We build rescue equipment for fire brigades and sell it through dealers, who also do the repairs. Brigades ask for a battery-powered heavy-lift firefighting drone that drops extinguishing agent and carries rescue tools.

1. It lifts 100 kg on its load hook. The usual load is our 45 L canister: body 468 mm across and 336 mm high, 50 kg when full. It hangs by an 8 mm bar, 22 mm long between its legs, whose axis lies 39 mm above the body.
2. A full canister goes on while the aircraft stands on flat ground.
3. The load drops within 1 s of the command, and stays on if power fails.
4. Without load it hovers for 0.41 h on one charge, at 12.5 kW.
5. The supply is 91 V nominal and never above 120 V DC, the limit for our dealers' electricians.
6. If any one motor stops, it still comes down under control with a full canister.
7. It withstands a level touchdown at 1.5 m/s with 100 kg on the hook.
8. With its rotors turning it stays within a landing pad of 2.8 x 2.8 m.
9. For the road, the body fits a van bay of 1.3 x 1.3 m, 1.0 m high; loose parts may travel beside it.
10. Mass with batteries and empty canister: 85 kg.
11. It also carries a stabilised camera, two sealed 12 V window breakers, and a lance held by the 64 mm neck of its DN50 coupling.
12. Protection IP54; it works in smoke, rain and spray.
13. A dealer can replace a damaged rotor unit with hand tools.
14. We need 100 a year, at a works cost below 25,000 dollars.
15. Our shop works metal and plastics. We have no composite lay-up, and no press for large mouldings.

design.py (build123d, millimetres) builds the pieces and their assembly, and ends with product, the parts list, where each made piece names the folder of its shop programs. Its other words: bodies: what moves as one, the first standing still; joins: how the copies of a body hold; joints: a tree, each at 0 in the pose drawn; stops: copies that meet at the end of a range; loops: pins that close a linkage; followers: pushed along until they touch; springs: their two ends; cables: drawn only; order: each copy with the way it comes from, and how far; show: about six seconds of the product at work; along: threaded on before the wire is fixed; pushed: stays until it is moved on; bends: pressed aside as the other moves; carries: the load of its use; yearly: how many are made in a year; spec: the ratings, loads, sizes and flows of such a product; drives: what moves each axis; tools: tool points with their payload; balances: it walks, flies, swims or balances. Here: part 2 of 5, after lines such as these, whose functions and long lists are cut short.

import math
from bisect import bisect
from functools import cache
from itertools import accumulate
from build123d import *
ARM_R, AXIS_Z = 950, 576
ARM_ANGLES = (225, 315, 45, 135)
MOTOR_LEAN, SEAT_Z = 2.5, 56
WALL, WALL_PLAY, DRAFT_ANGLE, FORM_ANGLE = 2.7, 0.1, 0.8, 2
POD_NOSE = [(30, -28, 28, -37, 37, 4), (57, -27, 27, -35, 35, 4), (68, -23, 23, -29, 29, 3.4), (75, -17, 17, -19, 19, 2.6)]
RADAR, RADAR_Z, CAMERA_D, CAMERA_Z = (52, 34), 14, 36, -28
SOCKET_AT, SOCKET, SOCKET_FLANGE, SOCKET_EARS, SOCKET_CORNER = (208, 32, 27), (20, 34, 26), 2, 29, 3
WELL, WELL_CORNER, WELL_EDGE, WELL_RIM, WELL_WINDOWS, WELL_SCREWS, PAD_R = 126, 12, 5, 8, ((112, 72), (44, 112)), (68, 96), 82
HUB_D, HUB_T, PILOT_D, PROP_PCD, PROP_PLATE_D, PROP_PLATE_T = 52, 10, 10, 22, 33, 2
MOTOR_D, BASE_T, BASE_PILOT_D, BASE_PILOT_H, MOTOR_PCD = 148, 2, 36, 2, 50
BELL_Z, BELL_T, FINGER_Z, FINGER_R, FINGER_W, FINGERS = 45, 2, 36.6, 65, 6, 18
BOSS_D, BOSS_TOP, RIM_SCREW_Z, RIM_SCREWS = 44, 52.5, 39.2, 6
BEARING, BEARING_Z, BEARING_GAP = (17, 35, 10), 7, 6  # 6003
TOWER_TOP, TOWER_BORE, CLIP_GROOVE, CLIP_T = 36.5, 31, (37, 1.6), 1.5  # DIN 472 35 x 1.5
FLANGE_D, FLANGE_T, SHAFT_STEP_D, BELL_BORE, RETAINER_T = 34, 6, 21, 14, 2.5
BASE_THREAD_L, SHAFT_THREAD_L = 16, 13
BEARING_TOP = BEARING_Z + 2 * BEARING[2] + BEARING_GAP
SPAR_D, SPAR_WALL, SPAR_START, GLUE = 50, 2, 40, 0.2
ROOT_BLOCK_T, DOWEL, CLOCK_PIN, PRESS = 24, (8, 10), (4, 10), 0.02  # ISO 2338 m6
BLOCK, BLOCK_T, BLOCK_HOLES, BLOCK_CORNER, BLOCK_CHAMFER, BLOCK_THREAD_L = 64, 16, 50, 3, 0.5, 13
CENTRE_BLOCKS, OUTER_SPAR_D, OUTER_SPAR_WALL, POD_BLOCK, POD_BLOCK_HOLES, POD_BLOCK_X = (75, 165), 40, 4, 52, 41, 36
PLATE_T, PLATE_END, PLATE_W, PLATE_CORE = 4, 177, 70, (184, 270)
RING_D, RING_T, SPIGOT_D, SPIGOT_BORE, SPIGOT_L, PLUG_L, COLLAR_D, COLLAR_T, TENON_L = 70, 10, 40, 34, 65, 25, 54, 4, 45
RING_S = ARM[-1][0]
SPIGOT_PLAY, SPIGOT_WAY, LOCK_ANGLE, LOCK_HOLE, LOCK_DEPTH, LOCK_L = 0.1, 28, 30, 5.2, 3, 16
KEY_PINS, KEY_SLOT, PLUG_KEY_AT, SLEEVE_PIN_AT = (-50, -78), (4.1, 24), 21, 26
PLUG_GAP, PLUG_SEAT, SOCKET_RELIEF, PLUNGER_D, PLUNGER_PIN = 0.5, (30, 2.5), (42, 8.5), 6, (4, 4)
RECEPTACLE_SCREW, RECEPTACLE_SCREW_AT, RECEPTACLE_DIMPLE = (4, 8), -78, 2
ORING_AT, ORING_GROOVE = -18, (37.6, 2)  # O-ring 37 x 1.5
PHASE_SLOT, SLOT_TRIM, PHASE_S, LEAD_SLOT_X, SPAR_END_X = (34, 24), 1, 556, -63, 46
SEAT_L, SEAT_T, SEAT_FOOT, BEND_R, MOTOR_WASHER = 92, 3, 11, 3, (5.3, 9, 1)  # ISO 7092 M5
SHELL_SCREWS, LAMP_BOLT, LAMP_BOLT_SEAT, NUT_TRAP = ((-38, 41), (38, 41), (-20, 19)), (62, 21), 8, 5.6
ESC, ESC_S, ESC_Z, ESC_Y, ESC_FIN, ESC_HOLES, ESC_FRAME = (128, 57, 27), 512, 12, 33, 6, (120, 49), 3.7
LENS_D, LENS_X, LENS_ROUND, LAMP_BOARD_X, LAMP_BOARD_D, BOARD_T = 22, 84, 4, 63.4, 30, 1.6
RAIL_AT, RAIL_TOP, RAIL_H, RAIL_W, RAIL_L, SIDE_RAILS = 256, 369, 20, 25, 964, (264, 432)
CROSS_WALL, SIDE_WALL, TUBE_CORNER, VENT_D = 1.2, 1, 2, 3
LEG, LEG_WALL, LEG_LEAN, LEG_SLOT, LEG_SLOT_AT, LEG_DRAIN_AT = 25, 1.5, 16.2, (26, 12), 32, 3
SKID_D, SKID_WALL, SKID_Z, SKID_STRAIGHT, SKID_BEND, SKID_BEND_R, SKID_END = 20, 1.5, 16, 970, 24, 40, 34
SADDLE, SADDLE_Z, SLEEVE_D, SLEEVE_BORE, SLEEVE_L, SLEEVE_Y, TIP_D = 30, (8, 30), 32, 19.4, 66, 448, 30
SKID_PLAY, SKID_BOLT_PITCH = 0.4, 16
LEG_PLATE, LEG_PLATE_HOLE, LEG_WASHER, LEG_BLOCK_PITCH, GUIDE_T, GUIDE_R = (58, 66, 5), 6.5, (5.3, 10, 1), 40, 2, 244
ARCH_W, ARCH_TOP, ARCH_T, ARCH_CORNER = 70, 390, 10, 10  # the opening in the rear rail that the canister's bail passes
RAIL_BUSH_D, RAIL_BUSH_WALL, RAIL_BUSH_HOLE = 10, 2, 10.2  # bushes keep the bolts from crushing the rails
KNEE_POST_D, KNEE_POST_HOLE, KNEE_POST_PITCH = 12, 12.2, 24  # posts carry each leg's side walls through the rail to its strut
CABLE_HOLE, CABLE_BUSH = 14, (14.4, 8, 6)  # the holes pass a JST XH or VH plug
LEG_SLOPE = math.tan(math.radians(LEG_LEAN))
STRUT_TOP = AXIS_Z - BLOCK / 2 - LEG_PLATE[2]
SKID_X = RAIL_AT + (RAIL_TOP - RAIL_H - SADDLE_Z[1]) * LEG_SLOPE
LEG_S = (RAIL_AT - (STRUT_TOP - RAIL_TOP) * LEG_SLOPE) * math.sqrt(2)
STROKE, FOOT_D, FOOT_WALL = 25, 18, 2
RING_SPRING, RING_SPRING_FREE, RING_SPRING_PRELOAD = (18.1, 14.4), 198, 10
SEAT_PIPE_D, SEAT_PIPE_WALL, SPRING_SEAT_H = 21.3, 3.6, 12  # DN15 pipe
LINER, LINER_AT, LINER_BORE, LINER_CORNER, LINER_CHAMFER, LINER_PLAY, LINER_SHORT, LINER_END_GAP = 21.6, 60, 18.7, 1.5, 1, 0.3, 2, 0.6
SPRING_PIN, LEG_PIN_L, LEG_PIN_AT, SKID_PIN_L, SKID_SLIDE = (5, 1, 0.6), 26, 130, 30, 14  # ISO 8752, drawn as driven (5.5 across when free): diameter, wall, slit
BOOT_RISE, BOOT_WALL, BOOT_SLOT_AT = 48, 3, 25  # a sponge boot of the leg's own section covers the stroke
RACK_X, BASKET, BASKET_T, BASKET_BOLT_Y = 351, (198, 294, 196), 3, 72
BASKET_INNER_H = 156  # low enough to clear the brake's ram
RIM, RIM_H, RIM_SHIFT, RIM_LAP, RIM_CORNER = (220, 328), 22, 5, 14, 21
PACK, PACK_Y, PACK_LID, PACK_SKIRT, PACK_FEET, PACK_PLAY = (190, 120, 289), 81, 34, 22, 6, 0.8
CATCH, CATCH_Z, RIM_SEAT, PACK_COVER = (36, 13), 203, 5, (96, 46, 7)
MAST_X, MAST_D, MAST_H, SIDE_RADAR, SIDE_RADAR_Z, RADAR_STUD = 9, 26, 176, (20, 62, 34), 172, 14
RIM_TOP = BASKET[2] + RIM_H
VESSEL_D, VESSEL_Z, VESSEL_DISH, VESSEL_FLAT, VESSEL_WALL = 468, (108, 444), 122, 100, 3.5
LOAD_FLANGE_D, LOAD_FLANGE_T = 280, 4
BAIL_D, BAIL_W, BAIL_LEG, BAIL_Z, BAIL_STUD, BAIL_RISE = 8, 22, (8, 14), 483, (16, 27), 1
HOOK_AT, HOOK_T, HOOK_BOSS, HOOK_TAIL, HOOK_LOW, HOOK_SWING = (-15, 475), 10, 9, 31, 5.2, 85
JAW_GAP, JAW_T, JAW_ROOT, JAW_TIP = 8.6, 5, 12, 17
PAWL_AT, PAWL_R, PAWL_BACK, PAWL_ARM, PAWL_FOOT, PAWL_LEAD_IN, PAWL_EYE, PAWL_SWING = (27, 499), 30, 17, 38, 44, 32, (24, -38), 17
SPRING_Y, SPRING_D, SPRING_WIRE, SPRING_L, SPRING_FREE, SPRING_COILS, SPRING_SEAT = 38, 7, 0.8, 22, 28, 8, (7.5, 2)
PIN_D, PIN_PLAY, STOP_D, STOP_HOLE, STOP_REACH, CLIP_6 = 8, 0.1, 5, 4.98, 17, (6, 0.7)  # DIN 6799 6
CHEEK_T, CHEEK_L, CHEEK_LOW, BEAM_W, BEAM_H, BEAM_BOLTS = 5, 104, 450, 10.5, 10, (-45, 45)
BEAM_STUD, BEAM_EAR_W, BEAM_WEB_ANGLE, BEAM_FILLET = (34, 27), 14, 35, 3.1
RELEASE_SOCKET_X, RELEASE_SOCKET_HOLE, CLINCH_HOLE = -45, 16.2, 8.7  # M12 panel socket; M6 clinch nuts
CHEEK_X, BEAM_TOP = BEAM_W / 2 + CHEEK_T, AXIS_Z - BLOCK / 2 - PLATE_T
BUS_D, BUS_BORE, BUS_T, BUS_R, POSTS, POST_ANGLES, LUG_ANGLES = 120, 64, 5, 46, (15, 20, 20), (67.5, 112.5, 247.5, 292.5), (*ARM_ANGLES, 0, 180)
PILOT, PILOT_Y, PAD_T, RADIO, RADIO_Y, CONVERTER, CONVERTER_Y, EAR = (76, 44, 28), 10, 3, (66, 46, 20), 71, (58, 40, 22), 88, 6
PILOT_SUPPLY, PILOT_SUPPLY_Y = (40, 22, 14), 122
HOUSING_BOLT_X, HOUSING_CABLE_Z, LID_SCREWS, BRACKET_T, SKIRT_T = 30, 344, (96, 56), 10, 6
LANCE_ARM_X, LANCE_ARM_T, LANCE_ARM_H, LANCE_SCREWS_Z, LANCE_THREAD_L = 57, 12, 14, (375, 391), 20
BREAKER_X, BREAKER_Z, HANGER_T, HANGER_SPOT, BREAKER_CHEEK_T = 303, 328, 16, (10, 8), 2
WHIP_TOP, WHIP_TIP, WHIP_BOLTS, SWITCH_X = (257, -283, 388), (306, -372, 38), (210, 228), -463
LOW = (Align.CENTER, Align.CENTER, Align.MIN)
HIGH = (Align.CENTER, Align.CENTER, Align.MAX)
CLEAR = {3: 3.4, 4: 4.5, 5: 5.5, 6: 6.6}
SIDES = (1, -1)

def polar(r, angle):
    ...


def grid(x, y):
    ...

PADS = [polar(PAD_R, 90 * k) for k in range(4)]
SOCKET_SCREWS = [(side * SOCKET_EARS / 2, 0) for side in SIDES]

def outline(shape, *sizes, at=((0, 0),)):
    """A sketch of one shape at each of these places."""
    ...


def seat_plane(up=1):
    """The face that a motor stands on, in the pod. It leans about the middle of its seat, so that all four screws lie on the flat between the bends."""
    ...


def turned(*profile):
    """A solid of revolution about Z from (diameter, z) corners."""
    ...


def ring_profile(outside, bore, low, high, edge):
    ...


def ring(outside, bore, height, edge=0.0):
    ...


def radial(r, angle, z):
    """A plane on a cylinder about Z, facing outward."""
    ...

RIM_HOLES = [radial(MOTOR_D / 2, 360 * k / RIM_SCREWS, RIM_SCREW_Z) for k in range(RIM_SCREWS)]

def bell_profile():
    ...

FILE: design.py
def make_motor_bell():
    """Its fingers centre the ring, and the slots between them draw air through the coils."""
    with BuildPart() as p:
        add(turned(*bell_profile()))
        with BuildSketch(Plane.XY.offset(FINGER_Z)):
            Circle(MOTOR_D / 2 + 1)
            with PolarLocations(MOTOR_D / 2 - 4, FINGERS):
                Rectangle(16, FINGER_W, mode=Mode.SUBTRACT)
        extrude(amount=BELL_Z - FINGER_Z, mode=Mode.SUBTRACT)
        with Locations(*RIM_HOLES):
            Hole(1.5, 12)
        with Locations((0, 0, BOSS_TOP)):
            with PolarLocations(PROP_PCD / 2, 4, 45):
                Hole(CLEAR[4] / 2, 10)
    return p.part


SHAFT_END, SHAFT_TOP, SHAFT_NECK = BEARING_Z + 0.6, BOSS_TOP + HUB_T + 1, (BELL_Z - FLANGE_T - 3, BELL_Z - FLANGE_T)  # the neck clears the screws' tips
JOURNAL_D = BEARING[0] + 0.006  # k5, for 6003 bearings


def shaft_profile(grinding=0):
    journal, seat, pilot, (low, high) = JOURNAL_D + grinding, BELL_BORE - 0.04, PILOT_D - 0.05, SHAFT_NECK
    return [(0, SHAFT_END), (JOURNAL_D - 1, SHAFT_END), (journal, SHAFT_END + 0.5 + grinding / 2), (journal, BEARING_TOP), (SHAFT_STEP_D, BEARING_TOP), (SHAFT_STEP_D, low),
            (BEARING[0], low), (BEARING[0], high), (FLANGE_D, high), (FLANGE_D, BELL_Z), (seat, BELL_Z), (seat, BOSS_TOP - 1), (seat - 1, BOSS_TOP - 0.5),
            (pilot, BOSS_TOP - 0.5), (pilot, SHAFT_TOP - 0.5), (pilot - 1, SHAFT_TOP), (0, SHAFT_TOP)]


def make_motor_shaft():
    with BuildPart() as p:
        add(turned(*shaft_profile()))
        with Locations((0, 0, SHAFT_END)):
            Cylinder(3, SHAFT_THREAD_L, align=LOW, mode=Mode.SUBTRACT)
        with Locations((0, 0, BELL_Z)):
            with PolarLocations(PROP_PCD / 2, 4, 45):
                Hole(2, FLANGE_T)
    return p.part


INNER_SPACER = ring_profile(SHAFT_STEP_D, BEARING[0] + 0.1, 0, BEARING_GAP, 0.3)
OUTER_SPACER = ring_profile(BEARING[1] - 0.1, TOWER_BORE, 0, BEARING_GAP, 0.3)


def make_inner_spacer():
    return turned(*INNER_SPACER)


def make_outer_spacer():
    return turned(*OUTER_SPACER)


def make_shaft_retainer():
    return ring(SHAFT_STEP_D, CLEAR[6], RETAINER_T)


def make_propeller_plate():
    with BuildPart() as p:
        add(ring(PROP_PLATE_D, PILOT_D + 0.2, PROP_PLATE_T))
        with PolarLocations(PROP_PCD / 2, 4, 45):
            Hole(CLEAR[4] / 2)
    return p.part


def make_bearing_inner():
    return ring(22.8, BEARING[0], BEARING[2], 0.3)


def make_bearing_outer():
    with BuildPart() as p:
        add(ring(BEARING[1], 30, BEARING[2], 0.3))
        with Locations((0, 0, 0.4)):
            add(ring(31, 23, BEARING[2] - 0.8))  # balls and seals
    return p.part


def make_bearing_circlip():
    with BuildPart() as p:
        with BuildSketch():
            Circle(CLIP_GROOVE[0] / 2)
            with Locations((0.8, 0)):
                Circle(15.8, mode=Mode.SUBTRACT)
            with PolarLocations(15.7, 2, -22, 88):
                Circle(2.7)
                Circle(1.25, mode=Mode.SUBTRACT)
            with Locations((17, 0)):
                Rectangle(8, 7.5, mode=Mode.SUBTRACT)
        extrude(amount=CLIP_T)
    return p.part


# Centre frame and arms


def block_holes(size, spacing):
    return [Plane((x * spacing / 2, side * size / 2, 0), z_dir=(0, side, 0)) for side in SIDES for x in SIDES]


def pin_seat(d, z=0):
    """Where a clocking pin enters a round or square of this size from +y."""
    return Plane((0, d / 2, z), z_dir=(0, 1, 0))


def dowel_seats():
    return [Plane((0, side * BLOCK / 2, 0), z_dir=(0, side, 0)) for side in SIDES]


def flank_pin_seat(size):
    return Plane((size / 2, 0, 0), z_dir=(1, 0, 0))


def block(size, tube, spacing, thickness, pin, dowels=()):
    """A pin through one wall and the tube's neutral axis places and clocks it while the glue cures."""
    with BuildPart() as p:
        with BuildSketch():
            RectangleRounded(size, size, BLOCK_CORNER)
            Circle(tube / 2 + GLUE, mode=Mode.SUBTRACT)
        extrude(amount=thickness / 2, both=True)
        chamfer(p.edges().filter_by(GeomType.CIRCLE).filter_by(lambda e: e.radius > tube / 2), BLOCK_CHAMFER)
        with Locations(*block_holes(size, spacing)):
            Hole(2.5, BLOCK_THREAD_L)
        for seat, d in ((pin, CLOCK_PIN[0]), *[(seat, DOWEL[0]) for seat in dowels]):
            with Locations(seat):
                Hole((d - PRESS) / 2, size / 4)
    return p.part


def make_spar_block():
    """Bonded on a spar; its two dowels pass the arm's bending into the centre plates."""
    return block(BLOCK, SPAR_D, BLOCK_HOLES, ROOT_BLOCK_T, flank_pin_seat(BLOCK), dowel_seats())


def make_leg_block():
    """Bonded on a spar; two of them take a strut's load and its bending."""
    return block(BLOCK, SPAR_D, BLOCK_HOLES, BLOCK_T, flank_pin_seat(BLOCK))


def make_pod_block():
    """Bonded on an outer spar; it carries both motor seats."""
    return block(POD_BLOCK, OUTER_SPAR_D, POD_BLOCK_HOLES, BLOCK_T, pin_seat(POD_BLOCK))


def make_pin(d, length):  # ISO 2338
    edge = 0.1 * d
    return turned((0, 0), (d - 2 * edge, 0), (d, edge), (d, length - edge), (d - 2 * edge, length), (0, length))


LEG_BLOCKS = [LEG_S - side * LEG_BLOCK_PITCH / 2 for side in SIDES]
DOWELS = [polar(s, angle) for angle in ARM_ANGLES for s in CENTRE_BLOCKS]
BLOCK_SCREWS = [(Rot(0, 0, angle) * Pos(s, side * BLOCK_HOLES / 2)).position for angle in ARM_ANGLES for s in CENTRE_BLOCKS for side in SIDES]
BEAM_STUDS = [(side * BEAM_STUD[0], side * BEAM_STUD[1]) for side in SIDES]
CONVERTER_SCREWS = [(side * (size[0] + EAR) / 2, end * y) for size, y in ((CONVERTER, CONVERTER_Y), (PILOT_SUPPLY, PILOT_SUPPLY_Y)) for end in SIDES for side in SIDES]


def centre_plate(holes):
    with BuildPart() as p:
        with BuildSketch() as s:
            with PolarLocations(0, 2, 45, 180):
                Rectangle(2 * PLATE_END, PLATE_W)
            Rectangle(*PLATE_CORE)
            fillet(s.vertices(), 4)
            with PolarLocations(sum(CENTRE_BLOCKS) / 2, 4, 45):
                RectangleRounded(56, 32, 12, mode=Mode.SUBTRACT)
            for places, d in [(BLOCK_SCREWS, CLEAR[5]), (DOWELS, DOWEL[0] + PRESS), *holes]:
                with Locations(*places):
                    Circle(d / 2, mode=Mode.SUBTRACT)
        extrude(amount=PLATE_T)
    return p.part


def make_upper_plate():
    return centre_plate([([(0, 0)], 56), ([polar(BUS_R, a) for a in POST_ANGLES], 4), (CONVERTER_SCREWS, 3)])


def make_lower_plate():
    return centre_plate([(BEAM_STUDS, 5), (grid(*WELL_SCREWS), 4), (PADS, CLINCH_HOLE), ([(RELEASE_SOCKET_X, 0)], RELEASE_SOCKET_HOLE)])


def wire_slot(grow=0):
    with BuildSketch(mode=Mode.PRIVATE) as s:
        RectangleRounded(PHASE_SLOT[0] + 2 * grow, PHASE_SLOT[1] + 2 * grow, 6 + grow)
    return s.sketch


def spar(d, wall, start, end, slot_at, pins):
    """A tube along Z, with a slot for wires through both walls along Y."""
    with BuildPart() as p:
        with Locations((0, 0, start)):
            add(ring(d, d - 2 * wall, end - start))
        extrude(Plane((0, 0, slot_at), (0, 0, 1), (0, 1, 0)) * wire_slot(), SPAR_D, both=True, mode=Mode.SUBTRACT)
        with Locations(*pins):
            Hole((CLOCK_PIN[0] + PRESS) / 2, 2 * wall)
    return p.part


JOINT_S = RING_S + RING_T
OUTER_SPAR_START = JOINT_S + COLLAR_T - ARM_R
SPAR_PINS = [radial(SPAR_D / 2, 270, s) for s in (*CENTRE_BLOCKS, *LEG_BLOCKS, *[JOINT_S + z for z in KEY_PINS])]
OUTER_SPAR_PINS = [radial(OUTER_SPAR_D / 2, 0, JOINT_S + SLEEVE_PIN_AT - ARM_R), *[radial(OUTER_SPAR_D / 2, 180, side * POD_BLOCK_X) for side in SIDES]]
SPAR_KEY_HOLE = radial(SPAR_D / 2, 180, JOINT_S + RECEPTACLE_SCREW_AT)


def make_spar():
    with BuildPart() as p:
        add(spar(SPAR_D, SPAR_WALL, SPAR_START, RING_S, PHASE_S, SPAR_PINS))
        with Locations(SPAR_KEY_HOLE):  # passes the receptacle's set screw
            Hole(CLEAR[4] / 2, 2 * SPAR_WALL)
    return p.part


def make_outer_spar():
    """Thick-walled, as only its flanks carry the pod where the motors' leads leave through its top and bottom."""
    return spar(OUTER_SPAR_D, OUTER_SPAR_WALL, OUTER_SPAR_START, SPAR_END_X, LEAD_SLOT_X, OUTER_SPAR_PINS)


def slot_trim(d, wall):
    """Lines the wire slot in one wall of a tube, and laps over its outside."""
    plane = Plane((0, 0, 0), (0, 0, 1), (0, 1, 0))
    with BuildPart() as p:
        with Locations((0, 0, -PHASE_SLOT[0])):
            add(ring(d + 2 * SLOT_TRIM, d - 2 * wall - 2 * SLOT_TRIM, 2 * PHASE_SLOT[0]))
        extrude(plane * (wire_slot(1.5) - wire_slot(-SLOT_TRIM)), d, mode=Mode.INTERSECT)
        add(Solid.make_cylinder(d / 2, 2 * PHASE_SLOT[0], Plane.XY.offset(-PHASE_SLOT[0])) - extrude(plane * wire_slot(), d, mode=Mode.PRIVATE), mode=Mode.SUBTRACT)
    return p.part


def make_spar_trim():
    return slot_trim(SPAR_D, SPAR_WALL)


def make_outer_spar_trim():
    return slot_trim(OUTER_SPAR_D, OUTER_SPAR_WALL)


def lock_holes(d):
    return [radial(d / 2, 270 + side * LOCK_ANGLE, -RING_T / 2) for side in SIDES]


def plunger_hole(d):
    return radial(d / 2, 270, -RING_T / 2)


TENON_D, SOCKET_FLOOR = SPAR_D - 2 * SPAR_WALL - 2 * GLUE, -SPIGOT_L - PLUG_GAP - PLUG_L
SOCKET_PINS = [radial(TENON_D / 2, 0, z) for z in KEY_PINS]
RECEPTACLE_HOLE = radial(TENON_D / 2, 270, RECEPTACLE_SCREW_AT)
RECEPTACLE_SEAT = radial(SPIGOT_BORE / 2 - 0.1 - RECEPTACLE_DIMPLE, 270, RECEPTACLE_SCREW_AT)


def socket_profile():
    (way, step), (relief, depth), face = PLUG_SEAT, SOCKET_RELIEF, -SPIGOT_L - PLUG_GAP
    deep = SOCKET_FLOOR - step
    return [(way, deep), (TENON_D - 2, deep), (TENON_D, deep + 1), (TENON_D, -RING_T), (RING_D - 2, -RING_T), (RING_D, 1 - RING_T), (RING_D, -1), (RING_D - 2, 0),
            (relief + 1, 0), (relief, -0.5), (relief, -depth), (SPIGOT_D, -depth - 2), (SPIGOT_D, face), (SPIGOT_BORE, face), (SPIGOT_BORE, SOCKET_FLOOR), (way, SOCKET_FLOOR)]

def make_arm_socket():
    """Its flange is the dark ring round the arm; z = 0 is the face that the outer arm stops on. The relief lets the O-ring pass the cross holes.
    Two pins clock it in the spar; one goes on to key the spigot, the other the receptacle, which a set screw holds from below."""
    with BuildPart() as p:
        add(turned(*socket_profile()))
        with Locations(*lock_holes(RING_D)):
            Hole(2.5, (RING_D - SPIGOT_D) / 2 + 2)
        with Locations(plunger_hole(RING_D)):
            Hole(PLUNGER_D / 2, (RING_D - SPIGOT_D) / 2 + 2)
        with Locations(*SOCKET_PINS):
            Hole((CLOCK_PIN[0] - PRESS) / 2, 8)
        with Locations(RECEPTACLE_HOLE):
            Hole(RECEPTACLE_SCREW[0] / 2, 8)
    return p.part


ORING_ENDS = [ORING_AT - side * ORING_GROOVE[1] / 2 for side in SIDES]
SLEEVE_OD = OUTER_SPAR_D + 2 * GLUE + 6
SLEEVE_PIN = radial(SLEEVE_OD / 2, 0, SLEEVE_PIN_AT)


def spigot_profile():
    fit, bore, groove, (low, high), end = SPIGOT_D - SPIGOT_PLAY, OUTER_SPAR_D + 2 * GLUE, ORING_GROOVE[0], ORING_ENDS, COLLAR_T + TENON_L
    return [(SPIGOT_BORE, -SPIGOT_L), (fit - 2, -SPIGOT_L), (fit, 1 - SPIGOT_L), (fit, low), (groove, low), (groove, high), (fit, high), (fit, 0), (COLLAR_D, 0),
            (COLLAR_D, COLLAR_T), (SLEEVE_OD, COLLAR_T), (SLEEVE_OD, end), (bore + 1, end), (bore, end - 0.5), (bore, COLLAR_T),
            (SPIGOT_WAY, COLLAR_T), (SPIGOT_WAY, PLUG_L - SPIGOT_L), (SPIGOT_BORE, PLUG_L - SPIGOT_L)]


def key_slot():
    """About the spigot's tip."""
    return outline(SlotOverall, 2 * KEY_SLOT[1], KEY_SLOT[0])


def make_arm_spigot():
    """Its slot finds the socket's key before the contacts meet. The plunger drops into the middle hole and locks it; the two lock screws bottom in the others and take up its play."""
    with BuildPart() as p:
        add(turned(*spigot_profile()))
        with Locations(*lock_holes(SPIGOT_D)):
            Hole(LOCK_HOLE / 2, LOCK_DEPTH)
        with Locations(plunger_hole(SPIGOT_D)):
            Hole(PLUNGER_PIN[0] / 2 + 0.1, PLUNGER_PIN[1] + 0.3)
        with Locations(SLEEVE_PIN):
            Hole((CLOCK_PIN[0] - PRESS) / 2, 5)
        extrude(radial(SPIGOT_D / 2, 0, -SPIGOT_L) * key_slot(), -4, mode=Mode.SUBTRACT)
    return p.part


def make_lock_plunger():
    """From its seat on the flange; its pull ring lies folded."""
    (pin, deep), body = PLUNGER_PIN, (SOCKET_RELIEF[0] - RING_D) / 2
    tip = (SPIGOT_D - RING_D) / 2 - deep
    with BuildPart() as p:
        add(turned((0, tip), (pin - 0.8, tip), (pin, tip + 0.4), (pin, body), (PLUNGER_D, body), (PLUNGER_D, 0), (8, 0), (8, 1.5), (pin, 1.5), (pin, 3.5), (0, 3.5)))
        with Locations((0, 6, 2.5)):
            Torus(6, 0.6)
    return p.part


def make_arm_seal():
    with BuildPart() as p:
        with BuildSketch(Plane.XZ):
            with Locations(((ORING_GROOVE[0] + SPIGOT_D) / 4, 0)):
                Circle(0.75)
        revolve(axis=Axis.Z)
    return p.part


ARM_PINS = [(y, z) for y in (8, -8) for z in (7, 0, -7)]


def make_arm_receptacle():
    with BuildPart() as p:
        Cylinder(SPIGOT_BORE / 2 - 0.1, PLUG_L, align=HIGH)
        with Locations(*ARM_PINS):
            Hole(2.55, 12)
        with Locations((SPIGOT_BORE / 2, 0, -PLUG_L)):  # keyway
            Box(5, KEY_SLOT[0], KEY_PINS[1] - SOCKET_FLOOR + 3, align=LOW, mode=Mode.SUBTRACT)
        with Locations(Pos(0, 0, SPIGOT_L + PLUG_GAP) * Location(RECEPTACLE_SEAT)):  # dimple for the set screw
            Cylinder(RECEPTACLE_SCREW[0] / 2 + 0.1, 4, align=LOW, mode=Mode.SUBTRACT)
    return p.part


def make_arm_plug():
    with BuildPart() as p:
        Cylinder(SPIGOT_BORE / 2 - 0.1, PLUG_L, align=LOW)
        with Locations(*ARM_PINS):
            Cylinder(2.5, 11, align=HIGH)
        with Locations(radial(SPIGOT_BORE / 2, 0, PLUG_KEY_AT)):  # key
            Cylinder(CLOCK_PIN[0] / 2, 4)
    return p.part


SEAT_HOLES = [(side * x, z) for x, z in SHELL_SCREWS[1:] for side in SIDES]


def seat_top(y):
    return SEAT_Z - y * math.tan(math.radians(MOTOR_LEAN))


def make_motor_seat():
    """A channel whose two bends give the motor its lean."""
    with BuildPart() as p:
        with BuildSketch(Plane.YZ):
            for half, down, mode in ((POD_BLOCK / 2 + SEAT_T, 0, Mode.ADD), (POD_BLOCK / 2, SEAT_T, Mode.SUBTRACT)):
                with BuildSketch(mode=Mode.PRIVATE) as outline:
                    Polygon((-half, SEAT_FOOT), (half, SEAT_FOOT), (half, seat_top(half) - down), (-half, seat_top(-half) - down), align=None)
                    fillet(outline.vertices().sort_by(Axis.Y)[2:], BEND_R + SEAT_T - down)
                add(outline.sketch, mode=mode)
        extrude(amount=SEAT_L / 2, both=True)
        with Locations(seat_plane()):
            Hole(BASE_PILOT_D / 2 + 0.05, SEAT_T + 1)
            with PolarLocations(MOTOR_PCD / 2, 4, 45):
                Hole(CLEAR[5] / 2, SEAT_T + 1)
        with BuildSketch(Plane.XZ):
            with Locations(*SEAT_HOLES):
                Circle(1.5)
            with Locations(*[(side * POD_BLOCK_X, POD_BLOCK_HOLES / 2) for side in SIDES]):
                Circle(CLEAR[5] / 2)
        extrude(amount=BLOCK, both=True, mode=Mode.SUBTRACT)
    return p.part


LENS_FOOT, LENS_STEP = LAMP_BOARD_X + BOARD_T, POD_NOSE[-1][0] - WALL - 0.2
LENS_PROFILE = [(0, LENS_STEP - 3), (LENS_D, LENS_STEP - 3), (LENS_D, LENS_FOOT), (LENS_D + 4, LENS_FOOT), (LENS_D + 4, LENS_STEP), (LENS_D, LENS_STEP), (LENS_D, LENS_X), (0, LENS_X)]


def make_lamp_lens():
    with BuildPart() as p:
        add(turned(*LENS_PROFILE))
        fillet(p.edges().sort_by(Axis.Z)[-1], LENS_ROUND)
    return p.part


def make_lamp_board():
    with BuildPart() as p:
        Cylinder(LAMP_BOARD_D / 2, BOARD_T, align=LOW)
    return p.part


def make_speed_controller():
    length, height, thick = ESC
    with BuildPart() as pin:
        with BuildSketch(Plane.XY.offset(thick - ESC_FIN - 1)):
            RegularPolygon(3.4, 4)
        extrude(amount=ESC_FIN + 1)
    pins = [(4 * i, 5 * j) for i in range(-15, 16) for j in range(-5, 6) if (i + j) % 2 == 0 and (abs(i) < 14 or abs(j) < 4)]
    with BuildPart() as p:
        with BuildSketch():
            RectangleRounded(length, height, 2.5)
        extrude(amount=thick - ESC_FIN)
        with Locations((0, 0, thick - ESC_FIN)):
            with Locations(*grid(*ESC_HOLES)):
                CounterBoreHole(1.6, 3, 2.5, thick)
        with Locations(*pins):
            add(pin.part, clean=False)
    return p.part


# Landing frame

LEG_TILT = math.degrees(math.atan(LEG_SLOPE * math.sqrt(2)))


def box_tube(width, height, wall, length):
    with BuildPart(mode=Mode.PRIVATE) as p:
        with BuildSketch():
            RectangleRounded(width, height, TUBE_CORNER)
            RectangleRounded(width - 2 * wall, height - 2 * wall, TUBE_CORNER - wall, mode=Mode.SUBTRACT)
        extrude(amount=length / 2, both=True)
    return p.part


def leg_length(rise):
    return rise / math.cos(math.radians(LEG_TILT))


def level_plane(hand, z=0):
    """A plane through a leg's axis at z that lies level when the leg leans."""
    return Plane((0, 0, z), z_dir=(hand * LEG_SLOPE, -LEG_SLOPE, 1))


def cut_level(tube, rise, hand):
    with BuildPart(mode=Mode.PRIVATE) as p:
        add(tube)
        split(bisect_by=level_plane(hand), keep=Keep.TOP)
        split(bisect_by=level_plane(hand, leg_length(rise)), keep=Keep.BOTTOM)
    return p.part


def leaning_tube(rise, hand):
    """A square tube from z = 0 whose ends lie level when it leans; the slot in its front passes cables, and a hole at its foot drains it"""
    with BuildPart() as p:
        add(cut_level(box_tube(LEG, LEG, LEG_WALL, 3 * rise), rise, hand))
        with BuildSketch(Plane.XZ):
            with Locations((0, LEG_SLOT_AT)):
                SlotOverall(*LEG_SLOT, rotation=90)
            with Locations((0, LEG_DRAIN_AT)):
                Circle(VENT_D / 2)
        extrude(amount=LEG, mode=Mode.SUBTRACT)
    return p.part


LEG_RISE, STRUT_RISE = RAIL_TOP - RAIL_H - SADDLE_Z[1] - BOOT_RISE, STRUT_TOP - RAIL_TOP
BOOT_L, RING_SPRING_L = leg_length(BOOT_RISE), RING_SPRING_FREE - RING_SPRING_PRELOAD
SPRING_SEAT_AT = BOOT_L + leg_length(LEG_RISE) - SPRING_SEAT_H
FOOT_L = SPRING_SEAT_AT - RING_SPRING_L
FOOT_SLOT, FOOT_SLOT_AT = (STROKE + SPRING_PIN[0], CLEAR[5]), LEG_PIN_AT - STROKE / 2


def leg(hand):
    with BuildPart() as p:
        add(cut_level(box_tube(LEG, LEG, LEG_WALL, 3 * LEG_RISE), LEG_RISE, hand))
        with Locations(Plane.XZ * Pos(0, LEG_PIN_AT - BOOT_L)):
            Hole(SPRING_PIN[0] / 2)
    return p.part


def make_left_leg():
    return leg(1)


def make_right_leg():
    return leg(-1)


def boot(hand):
    """The slot in its front lets air and water out."""
    with BuildPart() as tube:
        with BuildSketch():
            RectangleRounded(LEG, LEG, TUBE_CORNER)
            Rectangle(LEG - 2 * BOOT_WALL, LEG - 2 * BOOT_WALL, mode=Mode.SUBTRACT)
        extrude(amount=2 * BOOT_L, both=True)
    with BuildPart() as p:
        add(cut_level(tube.part, BOOT_RISE, hand))
        with BuildSketch(Plane.XZ):
            with Locations((0, BOOT_SLOT_AT)):
                SlotOverall(*LEG_SLOT, rotation=90)
        extrude(amount=LEG, mode=Mode.SUBTRACT)
    return p.part


def make_left_boot():
    return boot(1)


def make_right_boot():
    return boot(-1)


def foot(hand):
    """The plunger, welded on a saddle. The leg's pin runs in its slot and ends the stroke both ways."""
    with BuildPart() as p:
        with Locations((0, 0, FOOT_L)):
            Cylinder(FOOT_D / 2, FOOT_L + FOOT_D, align=HIGH)
        Hole(FOOT_D / 2 - FOOT_WALL)
        split(bisect_by=level_plane(hand), keep=Keep.TOP)
        with BuildSketch(Plane.XZ):
            with Locations((0, FOOT_SLOT_AT)):
                SlotOverall(*FOOT_SLOT, rotation=90)
        extrude(amount=FOOT_D, both=True, mode=Mode.SUBTRACT)
    return p.part


def make_left_foot():
    return foot(1)


def make_right_foot():
    return foot(-1)


def make_leg_liner():
    """Greased. The plunger slides in its square part, and the tube above guides the spring's rings."""
    shoulder = FOOT_L - LINER_SHORT
    with BuildPart() as p:
        with BuildSketch(Plane.XY.offset(LINER_AT)):
            RectangleRounded(LINER, LINER, LINER_CORNER)
            Circle((FOOT_D + LINER_PLAY) / 2, mode=Mode.SUBTRACT)
        extrude(amount=shoulder - LINER_AT)
        chamfer(p.faces().sort_by(Axis.Z)[0].inner_wires()[0].edges(), LINER_CHAMFER)
        with Locations((0, 0, shoulder)):
            add(ring(SEAT_PIPE_D, LINER_BORE, SPRING_SEAT_AT - shoulder - LINER_END_GAP))
        with Locations(Plane.XZ * Pos(0, LEG_PIN_AT)):
            Hole((SPRING_PIN[0] + LINER_PLAY) / 2)
    return p.part


def make_ring_spring():
    return ring(*RING_SPRING, RING_SPRING_L)


def make_spring_seat():
    """Its slanted end bears on the rail, inside the leg's weld."""
    with BuildPart() as p:
        add(ring(SEAT_PIPE_D, SEAT_PIPE_D - 2 * SEAT_PIPE_WALL, 2 * SPRING_SEAT_H))
        split(bisect_by=Plane(Location((0, 0, SPRING_SEAT_H), (0, LEG_TILT, 0))), keep=Keep.BOTTOM)
    return p.part


def make_spring_pin(length):
    d, wall, slit = SPRING_PIN
    with BuildPart() as p:
        Cylinder(d / 2, length)
        chamfer(p.edges().filter_by(GeomType.CIRCLE), wall / 2)
        Hole(d / 2 - wall)
        Box(d, slit, length, align=(Align.MIN, Align.CENTER, Align.CENTER), mode=Mode.SUBTRACT)
    return p.part


def make_left_strut():
    return leaning_tube(STRUT_RISE, 1)


def make_right_strut():
    return leaning_tube(STRUT_RISE, -1)


def rail(width, wall, length, holes, posts=()):
    """A tube along Z; Y is up in the frame. holes: (place, "up" or "front"); posts: the places of the knees' posts."""
    with BuildPart() as p:
        add(box_tube(width, RAIL_H, wall, length))
        for z, way in holes:
            with Locations(Location((0, 0, z), ACROSS[way])):
                Hole(RAIL_BUSH_HOLE / 2)
        for z in posts:
            with Locations(Location((0, 0, z), ACROSS["up"])):
                Hole(KNEE_POST_HOLE / 2)
    return p.part


ACROSS = {"up": (90, 0, 0), "front": (0, 90, 0)}
FRONT_RAIL_HOLES = [(side * z, way) for side in SIDES for z, way in ((BREAKER_X, "up"), (LANCE_ARM_X, "up"), (HOUSING_BOLT_X, "front"))] + [(z, "front") for z in WHIP_BOLTS]
REAR_RAIL_L = (RAIL_L - ARCH_W) / 2 - ARCH_T
REAR_RAIL_X = (RAIL_L - REAR_RAIL_L) / 2
SWITCH_RAIL_HOLES = [(SWITCH_X + REAR_RAIL_X, "up")]
KNEE_POSTS = [RAIL_AT + side * KNEE_POST_PITCH / 2 for side in SIDES]
FRONT_RAIL_POSTS, REAR_RAIL_POSTS = [side * x for side in SIDES for x in KNEE_POSTS], [REAR_RAIL_X - x for x in KNEE_POSTS]
SIDE_RAIL_HOLES = [(side * BASKET_BOLT_Y, "up") for side in SIDES]
SIDE_RAIL_L, SIDE_RAIL_VENT = 2 * RAIL_AT - RAIL_W, Plane.XZ.offset(RAIL_H / 2)


def make_front_rail():
    return rail(RAIL_W, CROSS_WALL, RAIL_L, FRONT_RAIL_HOLES, FRONT_RAIL_POSTS)


def make_rear_rail():
    return rail(RAIL_W, CROSS_WALL, REAR_RAIL_L, [], REAR_RAIL_POSTS)


def make_switch_rail():
    """The rear rail on the right, which carries the arming switch."""
    return rail(RAIL_W, CROSS_WALL, REAR_RAIL_L, SWITCH_RAIL_HOLES, REAR_RAIL_POSTS)


def make_rail_arch():
    """Joins the two rear rails, so that a closed canister slides in under the standing aircraft."""
    with BuildPart() as p:
        with BuildSketch():
            for grow, mode in ((ARCH_T, Mode.ADD), (0, Mode.SUBTRACT)):
                with Locations((0, ARCH_TOP + grow - RAIL_TOP)):
                    RectangleRounded(ARCH_W + 2 * grow, 200, ARCH_CORNER + grow, align=(Align.CENTER, Align.MAX), mode=mode)
            with Locations((0, -RAIL_H)):
                Rectangle(200, 200, align=(Align.CENTER, Align.MIN), mode=Mode.INTERSECT)
        extrude(amount=RAIL_W / 2, both=True)
    return p.part


def make_side_rail():
    """Both its ends are welded shut, so it has a vent underneath"""
    with BuildPart() as p:
        add(rail(RAIL_H, SIDE_WALL, SIDE_RAIL_L, SIDE_RAIL_HOLES))
        with Locations(SIDE_RAIL_VENT):
            Hole(VENT_D / 2, 2 * SIDE_WALL)
    return p.part


def rail_bush(length):
    with BuildPart() as p:
        Cylinder(RAIL_BUSH_D / 2, length)
        Hole(RAIL_BUSH_D / 2 - RAIL_BUSH_WALL)
    return p.part


def make_short_bush():
    return rail_bush(RAIL_H)


def make_long_bush():
    return rail_bush(RAIL_W)


def make_knee_post():
    with BuildPart() as p:
        Cylinder(KNEE_POST_D / 2, RAIL_H)
    return p.part


def make_cable_bush():
    return ring(*CABLE_BUSH, 0.4)


LEG_SCREWS = grid(LEG_BLOCK_PITCH, BLOCK_HOLES)


def make_leg_plate():
    """The screws' holes of all four are drilled in one jig after welding, and are wide enough for what the frame moves in the quench."""
    with BuildPart() as p:
        with BuildSketch():
            RectangleRounded(*LEG_PLATE[:2], 4)
            with Locations(*LEG_SCREWS):
                Circle(LEG_PLATE_HOLE / 2, mode=Mode.SUBTRACT)
            Circle(CABLE_HOLE / 2, mode=Mode.SUBTRACT)
        extrude(amount=LEG_PLATE[2])
    return p.part


def make_guide_plate():
    """Fills a corner of the rails and keeps the canister from swinging."""
    x, y = SIDE_RAILS[0] - RAIL_H / 2, RAIL_AT - RAIL_W / 2
    with BuildPart() as p:
        with BuildSketch():
            with BuildLine():
                Polyline(polar(GUIDE_R, 25), (x, polar(GUIDE_R, 25)[1]), (x, 205), (222, 205))
                RadiusArc((222, 205), (192, y), -34)
                Line((192, y), (140, y))
                ThreePointArc((140, y), (167, 216), polar(GUIDE_R, 46))
                RadiusArc(polar(GUIDE_R, 46), polar(GUIDE_R, 25), GUIDE_R)
            make_face()
            with Locations((217, 170)):
                Circle(8, mode=Mode.SUBTRACT)
        extrude(amount=GUIDE_T / 2, both=True)
    return p.part


SADDLE_BOLTS = [side * SKID_BOLT_PITCH / 2 for side in SIDES]
SKID_BOLTS, SKID_PIN_Y = [shift - SKID_X for shift in SADDLE_BOLTS], SKID_X - SKID_SLIDE / 2
SADDLE_SLOT = (SKID_SLIDE + CLEAR[5], CLEAR[5])


def saddle():
    """Welded to the leg's foot, it straddles the skid."""
    with BuildPart(mode=Mode.PRIVATE) as p:
        with BuildSketch():
            with Locations((0, sum(SADDLE_Z) / 2 - SKID_Z)):
                Rectangle(SADDLE, SADDLE_Z[1] - SADDLE_Z[0])
            with Locations((0, SKID_D / 2 - SADDLE)):
                SlotOverall(2 * SADDLE, SKID_D + SKID_PLAY, rotation=90, mode=Mode.SUBTRACT)
        extrude(amount=SADDLE / 2, both=True)
    return p.part


def make_skid_saddle():
    """The front one: two bolts pass through the skid's neutral axis."""
    with BuildPart() as p:
        add(saddle())
        with Locations(*[Plane.YZ * Pos(0, z) for z in SADDLE_BOLTS]):
            Hole(CLEAR[5] / 2)
    return p.part


def make_sliding_saddle():
    """The rear one: the feet draw together as the legs shorten, and the skid's pin runs in its slot"""
    with BuildPart() as p:
        add(saddle())
        with BuildSketch(Plane.YZ):
            SlotOverall(*SADDLE_SLOT, rotation=90)
        extrude(amount=SADDLE, both=True, mode=Mode.SUBTRACT)
    return p.part


SKID_KNEE = (SKID_STRAIGHT / 2 + polar(SKID_BEND_R, SKID_BEND)[1], SKID_BEND_R - polar(SKID_BEND_R, SKID_BEND)[0])
SKID_TIP = tuple(a + b for a, b in zip(SKID_KNEE, polar(SKID_END, SKID_BEND)))


def make_skid():
    with BuildPart() as p:
        with BuildLine(Plane.YZ) as path:
            Line((-SKID_STRAIGHT / 2, 0), (SKID_STRAIGHT / 2, 0))
            for end in SIDES:
                TangentArc((end * SKID_STRAIGHT / 2, 0), (end * SKID_KNEE[0], SKID_KNEE[1]), tangent=(end, 0))
                Line((end * SKID_KNEE[0], SKID_KNEE[1]), (end * SKID_TIP[0], SKID_TIP[1]))
        with BuildSketch(Plane((0, *SKID_TIP), z_dir=(0, *polar(1, SKID_BEND)))):
            Circle(SKID_D / 2)
            Circle(SKID_D / 2 - SKID_WALL, mode=Mode.SUBTRACT)
        sweep(path=Wire(path.edges()))
        with Locations(*[Plane.YZ * Pos(y, 0) for y in SKID_BOLTS]):
            Hole(CLEAR[5] / 2)
        with Locations(Plane.YZ * Pos(SKID_PIN_Y, 0)):
            Hole(SPRING_PIN[0] / 2)
    return p.part


def make_skid_sleeve():
    return ring(SLEEVE_D, SLEEVE_BORE, SLEEVE_L)


def make_skid_tip():
    with BuildPart() as p:
        with BuildSketch(Plane.XZ):
            with BuildLine():
                Spline((SKID_D / 2 + 1.5, -28), (TIP_D / 2, -10), (TIP_D / 2 - 4, 2), (0, 8), tangents=((0.3, 1), (-1, 0)))
                Polyline((0, 8), (0, 0), (SLEEVE_BORE / 2, 0), (SLEEVE_BORE / 2, -28), (SKID_D / 2 + 1.5, -28))
            make_face()
        revolve(axis=Axis.Z)
    return p.part


# Racks and packs; +x is outboard

BASKET_BOLTS = [(x - RACK_X, side * BASKET_BOLT_Y) for x in SIDE_RAILS for side in SIDES]
RIM_SCREWS_END, RIM_SCREWS_SIDE, RIM_SCREW_HEIGHT = (-55, 70), (-114, -48, 48, 114), BASKET[2] + 7
BASKET_WINDOWS = {
    "outer": [[(side * 24, 20), (side * 128, 20), (side * 128, 178), (side * 24, 178)] for side in SIDES],
    "inner": [[(side * a, z) for a, z in corners] for side in SIDES for corners in ([(56, 20), (128, 20), (128, 120)], [(14, 24), (34, 24), (116, 138), (14, 138)])],
    "end": [[(-78, 20), (56, 20), (-78, 158)], [(80, 36), (80, 180), (-60, 180)]],
}


def basket_wall(name):
    """A wall's face: along the wall, and height above the rack's underside."""
    width = BASKET[0] if name == "end" else BASKET[1]
    foot = 2 * BASKET_T
    with BuildSketch(mode=Mode.PRIVATE) as s:
        with Locations((0, foot)):
            Rectangle(width - 4 * BASKET_T, (BASKET_INNER_H if name == "inner" else BASKET[2] + RIM_LAP) - foot, align=(Align.CENTER, Align.MIN))
        for corners in BASKET_WINDOWS[name]:
            with BuildSketch(mode=Mode.PRIVATE) as window:
                make_face(Wire.make_polygon(corners).edges())
                fillet(window.vertices(), 6 if name != "outer" else 14)
            add(window.sketch, mode=Mode.SUBTRACT)
        if name != "inner":
            with Locations(*[(a, RIM_SCREW_HEIGHT) for a in (RIM_SCREWS_END if name == "end" else RIM_SCREWS_SIDE)]):
                Circle(1.5, mode=Mode.SUBTRACT)
        if name == "outer":
            with Locations((0, SIDE_RADAR_Z)):
                Circle(CABLE_HOLE / 2, mode=Mode.SUBTRACT)
            with Locations(*[(side * PACK_Y, BASKET[2] + RIM_LAP) for side in SIDES]):
                RectangleRounded(CATCH[0] + 2, 2 * (BASKET[2] + RIM_LAP - CATCH_Z) + CATCH[1] + 2, 2, mode=Mode.SUBTRACT)
    return s.sketch


def basket_floor():
    with BuildSketch(mode=Mode.PRIVATE) as s:
        Rectangle(BASKET[0] - 4 * BASKET_T, BASKET[1] - 4 * BASKET_T)
        with GridLocations(0, 2 * PACK_Y - 18, 1, 2):
            RectangleRounded(130, 96, 14, mode=Mode.SUBTRACT)
        with Locations(*BASKET_BOLTS):
            Circle(CLEAR[5] / 2, mode=Mode.SUBTRACT)
    return s.sketch


def make_rack_basket():
    walls = [("outer", 0, 0), ("inner", 180, 0), ("end", 90, 1), ("end", 270, 1)]
    with BuildPart() as p:
        extrude(basket_floor(), BASKET_T)
        for name, angle, across in walls:
            half, turn = BASKET[across] / 2, Rot(0, 0, angle)
            wall = Plane.XZ.offset(-half if angle == 90 else half - BASKET_T) if across else Plane.YZ.offset(-half if angle else half - BASKET_T)
            extrude(wall * basket_wall(name), BASKET_T, dir=wall.z_dir)
            with BuildSketch(Plane(turn * Location(Plane.XZ))):
                with Locations((half - 2 * BASKET_T, 2 * BASKET_T)):
                    Circle(2 * BASKET_T)
                    Circle(BASKET_T, mode=Mode.SUBTRACT)
                    Rectangle(10, 10, align=(Align.MIN, Align.MAX), mode=Mode.INTERSECT)
            extrude(amount=BASKET[1 - across] / 2 - 2 * BASKET_T, both=True)
    return p.part


RIM_OUT = RIM[0] / 2 + RIM_SHIFT
RIM_SCREW_PLANES = [Plane((x, side * (BASKET[1] / 2 + RIM_SEAT), RIM_SCREW_HEIGHT), z_dir=(0, side, 0)) for x in RIM_SCREWS_END for side in SIDES] + [
    Plane((BASKET[0] / 2 + RIM_SEAT, y, RIM_SCREW_HEIGHT), z_dir=(1, 0, 0)) for y in RIM_SCREWS_SIDE]


def make_rack_rim():
    """Frame round the two packs; its bridge carries the antenna and its pillar the side radar."""
    inside, y = RIM_SHIFT - RIM[0] / 2, RIM[1] / 2
    with BuildPart() as p:
        with BuildSketch(Plane.XY.offset(BASKET[2])) as plan:
            Polygon((RIM_OUT, -y), (RIM_OUT, y), (inside + RIM_CORNER, y), (inside, y - RIM_CORNER), (inside, RIM_CORNER - y), (inside + RIM_CORNER, -y), align=None)
            fillet(plan.vertices(), 5)
        extrude(amount=RIM_H)
        chamfer(p.edges().group_by(Axis.Z)[-1], 2)
        with BuildSketch(Plane.XZ) as pillar:  # its top is level with the rim's
            with Locations((BASKET[0] / 2 + 0.3, SIDE_RADAR_Z - 20)):
                Rectangle(RIM_OUT - BASKET[0] / 2 + 7.7, RIM_TOP - SIDE_RADAR_Z + 20, align=(Align.MIN, Align.MIN))
            chamfer(pillar.vertices().group_by(Axis.Y)[-1].sort_by(Axis.X)[-1], 8)
        extrude(amount=15, both=True)
        with BuildSketch(Plane.XY.offset(BASKET[2])):  # rebate for the basket
            with Locations((BASKET_T, 0)):
                Rectangle(BASKET[0] - 2 * BASKET_T + 0.6, BASKET[1] + 0.6)
            with Locations((-3, 0)):
                Rectangle(BASKET[0], 2 * PACK_Y - PACK[1] - 8, mode=Mode.SUBTRACT)
        extrude(amount=RIM_LAP + 0.3, mode=Mode.SUBTRACT)
        with BuildSketch(Plane.XY.offset(BASKET[2])):
            with GridLocations(0, 2 * PACK_Y, 1, 2):
                RectangleRounded(PACK[0] + 2 * PACK_PLAY, PACK[1] + 2 * PACK_PLAY, 3)
        extrude(amount=RIM_H + 10, mode=Mode.SUBTRACT)
        with Locations(*RIM_SCREW_PLANES):
            Hole(CLEAR[3] / 2, RIM_SEAT)
            Cylinder(3.2, 30, align=LOW, mode=Mode.SUBTRACT)
        with Locations(*[(RIM_OUT, side * PACK_Y, CATCH_Z + CATCH[1] / 2 - 1.4) for side in SIDES]):
            Box(50, CATCH[0] + 0.3, 20, align=HIGH, mode=Mode.SUBTRACT)
        with Locations((MAST_X, 0, RIM_TOP)):
            Hole(8.1, RIM_H)
        with Locations(Plane((RIM_OUT + 8, 0, SIDE_RADAR_Z), z_dir=(1, 0, 0))):
            Hole(RADAR_STUD / 2 + 0.1, 30)
        with BuildSketch(Plane.YZ.offset(RIM_OUT + 8)):  # the hole's roof in printing
            with Locations((0, SIDE_RADAR_Z - 5)):
                RegularPolygon(5.05, 4)
        extrude(amount=-30, mode=Mode.SUBTRACT)
    with BuildPart() as lengthwise:  # along the printer's bed
        add(p.part, rotation=(0, 0, 90))
    return lengthwise.part


def make_pack():
    """Cased pack: ribbed body, lid with a raised top, sockets at its outer end and a notch for the catch."""
    length, width, height = PACK
    with BuildPart() as p:
        with BuildSketch(Plane.XY.offset(PACK_FEET)):
            RectangleRounded(length - 3, width - 3, 5)
            Rectangle(22, width)
            with GridLocations(0, 22, 1, 3):
                Rectangle(length, 12)
        extrude(amount=height - PACK_LID - PACK_FEET)
        with BuildSketch():
            with Locations(*grid(length - 22, width - 22)):
                RectangleRounded(22, 22, 4)
        extrude(amount=height - PACK_LID + 1)
        chamfer(p.edges().group_by(Axis.Z)[0], 2.5)
        with BuildSketch(Plane.XY.offset(height - PACK_LID)):
            RectangleRounded(length - 4, width - 4, 6)
            with Locations(*grid(length - 8, width - 8), (0, width / 2 - 2), (0, 2 - width / 2)):
                Circle(4, mode=Mode.SUBTRACT)
        extrude(amount=PACK_LID - 4)
        with BuildSketch(Plane.XY.offset(height - 4)):
            RectangleRounded(length - 14, width - 14, 5)
        with BuildSketch(Plane.XY.offset(height + 2)):
            RectangleRounded(length - 22, width - 60, 4)
        loft()
        with Locations(*[(side * (length / 2 - 19), 0, height) for side in SIDES]):
            Box(26, 36, 11, align=LOW)
        with Locations(*[(side * (length / 2 - 19), 0, height + 11) for side in SIDES]):  # pads over the handle's ends
            Box(20, 28, 1, align=HIGH, mode=Mode.SUBTRACT)
        with Locations((0, 0, height + 3)):
            Box(length - 44, 24.4, 5.4, align=LOW, mode=Mode.SUBTRACT)
        with BuildSketch(Plane.XY.offset(height - PACK_LID - PACK_SKIRT)):  # the lid's skirt and its screw bosses
            RectangleRounded(length - 1, width - 1, 5)
            with GridLocations(length - 24, width - 24, 2, 2):
                RectangleRounded(24, 24, 3)
        extrude(amount=PACK_SKIRT)
        with Locations((length / 2, 0, height - PACK_LID - PACK_SKIRT)):
            Box(4, 26, 36, mode=Mode.SUBTRACT)
        with Locations(*[(side * 44, 0, height + 2) for side in SIDES]):  # seams of the gauge's panel
            Box(1, width - 16, 1.2, mode=Mode.SUBTRACT)
        with Locations((length / 2, 14, height - 20)):
            Box(12, 36, 13, mode=Mode.SUBTRACT)
        with Locations((length / 2, -28, height - 20)):
            Box(12, 15, 8, mode=Mode.SUBTRACT)
        with Locations((length / 2, 0, CATCH_Z - BASKET_T + 8)):
            Box(14, CATCH[0] + 2, CATCH[1] + 14.4, mode=Mode.SUBTRACT)
        with Locations((0, 38, height - 2)):
            Box(84, 10, 6, align=LOW, mode=Mode.SUBTRACT)
        with Locations(*[(x, -38, height - 2) for x in range(-36, 37, 18)]):
            Cylinder(3, 6, align=LOW, mode=Mode.SUBTRACT)
        with BuildSketch(Plane.YZ.offset(2 - length / 2)):  # cover of the terminals
            with Locations((0, height - 6)):
                RectangleRounded(*PACK_COVER[:2], 3, align=(Align.CENTER, Align.MAX))
        extrude(amount=-PACK_COVER[2])
        with Locations(Location((-length / 2 + 8, 0, height - 20), (0, -60, 0))):  # outlet of the leads, with its ribbed boot
            Box(14, 26, 36, align=LOW)
            with Locations(*[(0, 0, z) for z in range(14, 36, 5)]):
                Box(17, 29, 2)
    return p.part


def make_pack_handle():
    with BuildPart() as p:
        with BuildSketch(Plane.YZ):
            with Locations((0, PACK[2] + 5.7)):
                RectangleRounded(24, 5, 2)
        extrude(amount=(PACK[0] - 44) / 2, both=True)
    return p.part


def make_pack_catch():
    with BuildPart() as p:
        Box(8, CATCH[0] + 2, CATCH[1] + 2, align=(Align.MIN, Align.CENTER, Align.CENTER))
        fillet(p.edges().group_by(Axis.X)[-1], 2.5)
        Box(RIM_OUT - PACK[0] / 2 + 5, CATCH[0], CATCH[1] - 3, align=(Align.MAX, Align.CENTER, Align.CENTER))
    return p.part

def make_pack_socket():
    """Set in from above with its leads on; its flange lies on the shelf."""
    with BuildPart() as p:
        with BuildSketch():
            RectangleRounded(*SOCKET[:2], SOCKET_CORNER)
        extrude(amount=-SOCKET[2])
        with BuildSketch():
            RectangleRounded(SOCKET[0] + 2 * SOCKET_FLANGE, SOCKET[1] + 2 * SOCKET_FLANGE, SOCKET_CORNER + SOCKET_FLANGE)
            SlotCenterToCenter(SOCKET_EARS, 8)
            with Locations(*SOCKET_SCREWS):
                Circle(CLEAR[3] / 2, mode=Mode.SUBTRACT)
        extrude(amount=SOCKET_FLANGE)
        with Locations((0, 0, SOCKET_FLANGE)):
            Box(SOCKET[0] - 5, SOCKET[1] - 5, 14, align=HIGH, mode=Mode.SUBTRACT)
    return p.part


def make_pack_plug():
    with BuildPart() as p:
        with BuildSketch(Plane.XY.offset(2)):
            RectangleRounded(SOCKET[0] + 2, SOCKET[1] + 2, 4)
        with BuildSketch(Plane.XY.offset(38)):
            RectangleRounded(SOCKET[0] - 5, SOCKET[1] - 8, 5)
        loft()
        with Locations(*[(0, 0, z) for z in (8, 13, 18)]):
            Box(SOCKET[0] + 3, SOCKET[1] - 10, 2)
        with Locations((0, 0, 2)):
            Box(SOCKET[0] - 5.1, SOCKET[1] - 5.1, 13, align=HIGH)
    return p.part


def make_satellite_antenna():
    neck, top = MAST_H - 60, MAST_D - 1
    with BuildPart() as p:
        add(turned((0, -RIM_H), (16, -RIM_H), (16, 0), (MAST_D + 2, 0), (MAST_D + 2, 6), (MAST_D - 2, 8), (MAST_D - 2, neck - 4), (MAST_D + 1, neck), (MAST_D + 1, neck + 20),
                   (top, neck + 23), (top, MAST_H - 2), (top - 4, MAST_H), (0, MAST_H)))
    return p.part


def make_side_radar():
    with BuildPart() as p:
        Box(*SIDE_RADAR, align=(Align.MIN, Align.CENTER, Align.CENTER))
        fillet(p.edges(), 2)
        with Locations(Plane.YZ):
            Cylinder(RADAR_STUD / 2, 20, align=HIGH)
    return p.part


def make_nose_radar():
    with BuildPart() as p:
        with BuildSketch(Plane.XY.offset(-24)):
            RectangleRounded(*RADAR, 3)
        extrude(amount=24)
        with BuildSketch():
            RectangleRounded(RADAR[0] + 6, RADAR[1] + 6, 4)
        extrude(amount=5)
        with Locations((0, 0, 5)):
            with GridLocations(RADAR[0] / 2 - 2, 0, 2, 1):
                Box(RADAR[0] / 2 - 4, RADAR[1] - 5, 3, mode=Mode.SUBTRACT)
    return p.part


def make_nose_camera():
    return turned((0, -28), (CAMERA_D, -28), (CAMERA_D, 0), (CAMERA_D + 4, 0), (CAMERA_D + 2, 5), (CAMERA_D - 6, 5), (CAMERA_D - 10, 2), (18, 2), (18, 7), (13, 7), (11, 5), (0, 6))


def make_latch_lever():
    """Base, lever and bail, shut; the seam runs along x."""
    with BuildPart() as p:
        with Locations((0, -6, 0)):
            Box(16, 10, 2.5, align=LOW)
        with Locations((0, -5, 2.5)):
            Box(10, 12, 4, align=LOW)
        with BuildSketch(Plane.XY.offset(2.5)):
            with Locations((0, 1.5)):
                RectangleRounded(14, 16, 2)
                Rectangle(10, 12, mode=Mode.SUBTRACT)
        extrude(amount=2)
    return p.part


def make_latch_keeper():
    with BuildPart() as p:
        with Locations((0, 6, 0)):
            Box(16, 10, 2, align=LOW)
            Box(8, 3, 6, align=LOW)
        with Locations((0, 7, 4.5)):
            Box(8, 5, 1.5, align=LOW)
    return p.part


# Canister and release. Release pieces are drawn in the aircraft's y and z, and lie along x.


def vessel(depth):
    """What lies so far under the canister's skin."""
    r, low, high, dish = VESSEL_D / 2 - depth, VESSEL_Z[0] + depth, VESSEL_Z[1] - depth, VESSEL_DISH - depth
    with BuildPart(mode=Mode.PRIVATE) as p:
        with BuildSketch(Plane.XZ):
            with BuildLine():
                Line((0, low), (40, low))
                Spline((40, low), (r - 58, low + 34), (r, low + dish), tangents=((1, 0), (0, 1)))
                Line((r, low + dish), (r, high - dish))
                Spline((r, high - dish), (r - 44, high - 34), (VESSEL_FLAT, high), tangents=((0, 1), (-1, 0)))
                Polyline((VESSEL_FLAT, high), (0, high), (0, low))
            make_face()
        revolve(axis=Axis.Z)
    return p.part


def make_canister():
    """The suspension lug closes the filling hole in its flange."""
    with BuildPart() as p:
        add(vessel(0))
        add(vessel(VESSEL_WALL), mode=Mode.SUBTRACT)
        with Locations((0, 0, VESSEL_Z[1])):
            Hole(BAIL_STUD[0], VESSEL_WALL + 1)
    return p.part


def make_canister_flange():
    """Moulded in under the vessel's top; it carries the load from the dome to the lug."""
    with BuildPart() as p:
        add(vessel(VESSEL_WALL))
        add(vessel(VESSEL_WALL + LOAD_FLANGE_T), mode=Mode.SUBTRACT)
        with Locations((0, 0, VESSEL_Z[1])):
            Cylinder(LOAD_FLANGE_D / 2, VESSEL_DISH, align=HIGH, mode=Mode.INTERSECT)
            Cylinder(BAIL_STUD[0], BAIL_STUD[1] + 4, align=HIGH)
            Hole(BAIL_STUD[0] / 2, BAIL_STUD[1] + 5)
    return p.part


def make_canister_bail():
    """Its flat legs straddle the release's cheeks."""
    seat, top = VESSEL_Z[1], BAIL_Z + BAIL_D / 2 + 0.2
    with BuildPart() as p:
        with Locations((0, 0, seat)):
            Cylinder(BAIL_STUD[0] / 2, BAIL_STUD[1], align=HIGH)
            Cylinder(BAIL_W / 2 + BAIL_LEG[0] + 5, 4, align=LOW)
            with GridLocations(BAIL_W + BAIL_LEG[0], 0, 2, 1):
                Box(*BAIL_LEG, top - seat, align=LOW)
        chamfer(p.edges().group_by(Axis.Z)[-1], 2)
        with Locations((0, 0, BAIL_Z)):
            Cylinder(BAIL_D / 2, BAIL_W + BAIL_LEG[0], rotation=(0, 90, 0))
    return p.part


def make_hook():
    """About its pivot. The rising bail shuts it by the upper jaw; the tail's underside is an arc about the pawl's pin."""
    y, z = PAWL_AT[0] - HOOK_AT[0], PAWL_AT[1] - HOOK_AT[1]
    tail, top = HOOK_TAIL - HOOK_AT[0], BAIL_Z - BAIL_D / 2 - HOOK_AT[1]
    heel, toe = (y - math.sqrt(PAWL_R**2 - (z + HOOK_LOW) ** 2), -HOOK_LOW), (tail, z - math.sqrt(PAWL_R**2 - (tail - y) ** 2))
    jaw, crown, nape = top + JAW_GAP, top + JAW_GAP + JAW_T, polar(HOOK_BOSS, 140)
    brow, throat = (nape[0] + (crown - nape[1]) * math.tan(math.radians(40)), crown), (math.sqrt(HOOK_BOSS**2 - HOOK_LOW**2), -HOOK_LOW)
    with BuildPart() as p:
        with BuildSketch() as s:
            with BuildLine():
                Polyline(toe, (tail, top), (JAW_ROOT, top))
                TangentArc((JAW_ROOT, top), (JAW_ROOT, jaw), tangent=(-1, 0))
                Line((JAW_ROOT, jaw), (JAW_TIP, jaw))
                TangentArc((JAW_TIP, jaw), (JAW_TIP, crown), tangent=(1, 0))
                Polyline((JAW_TIP, crown), brow, nape)
                ThreePointArc(nape, polar(HOOK_BOSS, 225), throat)
                Line(throat, heel)
                RadiusArc(heel, toe, -PAWL_R)
            make_face()
            fillet(s.vertices().filter_by(lambda v: min(math.dist((v.X, v.Y), at) for at in (brow, throat)) < 0.01), 3.1)
            Circle(PIN_D / 2, mode=Mode.SUBTRACT)
        extrude(amount=HOOK_T / 2, both=True)
    return p.part


BEAM_Z = BEAM_TOP - BEAM_H / 2
SPRING_Z = BEAM_TOP - BEAM_H + SPRING_SEAT[1] - SPRING_L
PAWL_SEAT = Plane((SPRING_Y - PAWL_AT[0], SPRING_Z + SPRING_SEAT[1] - PAWL_AT[1], 0), z_dir=(0, 1, 0))
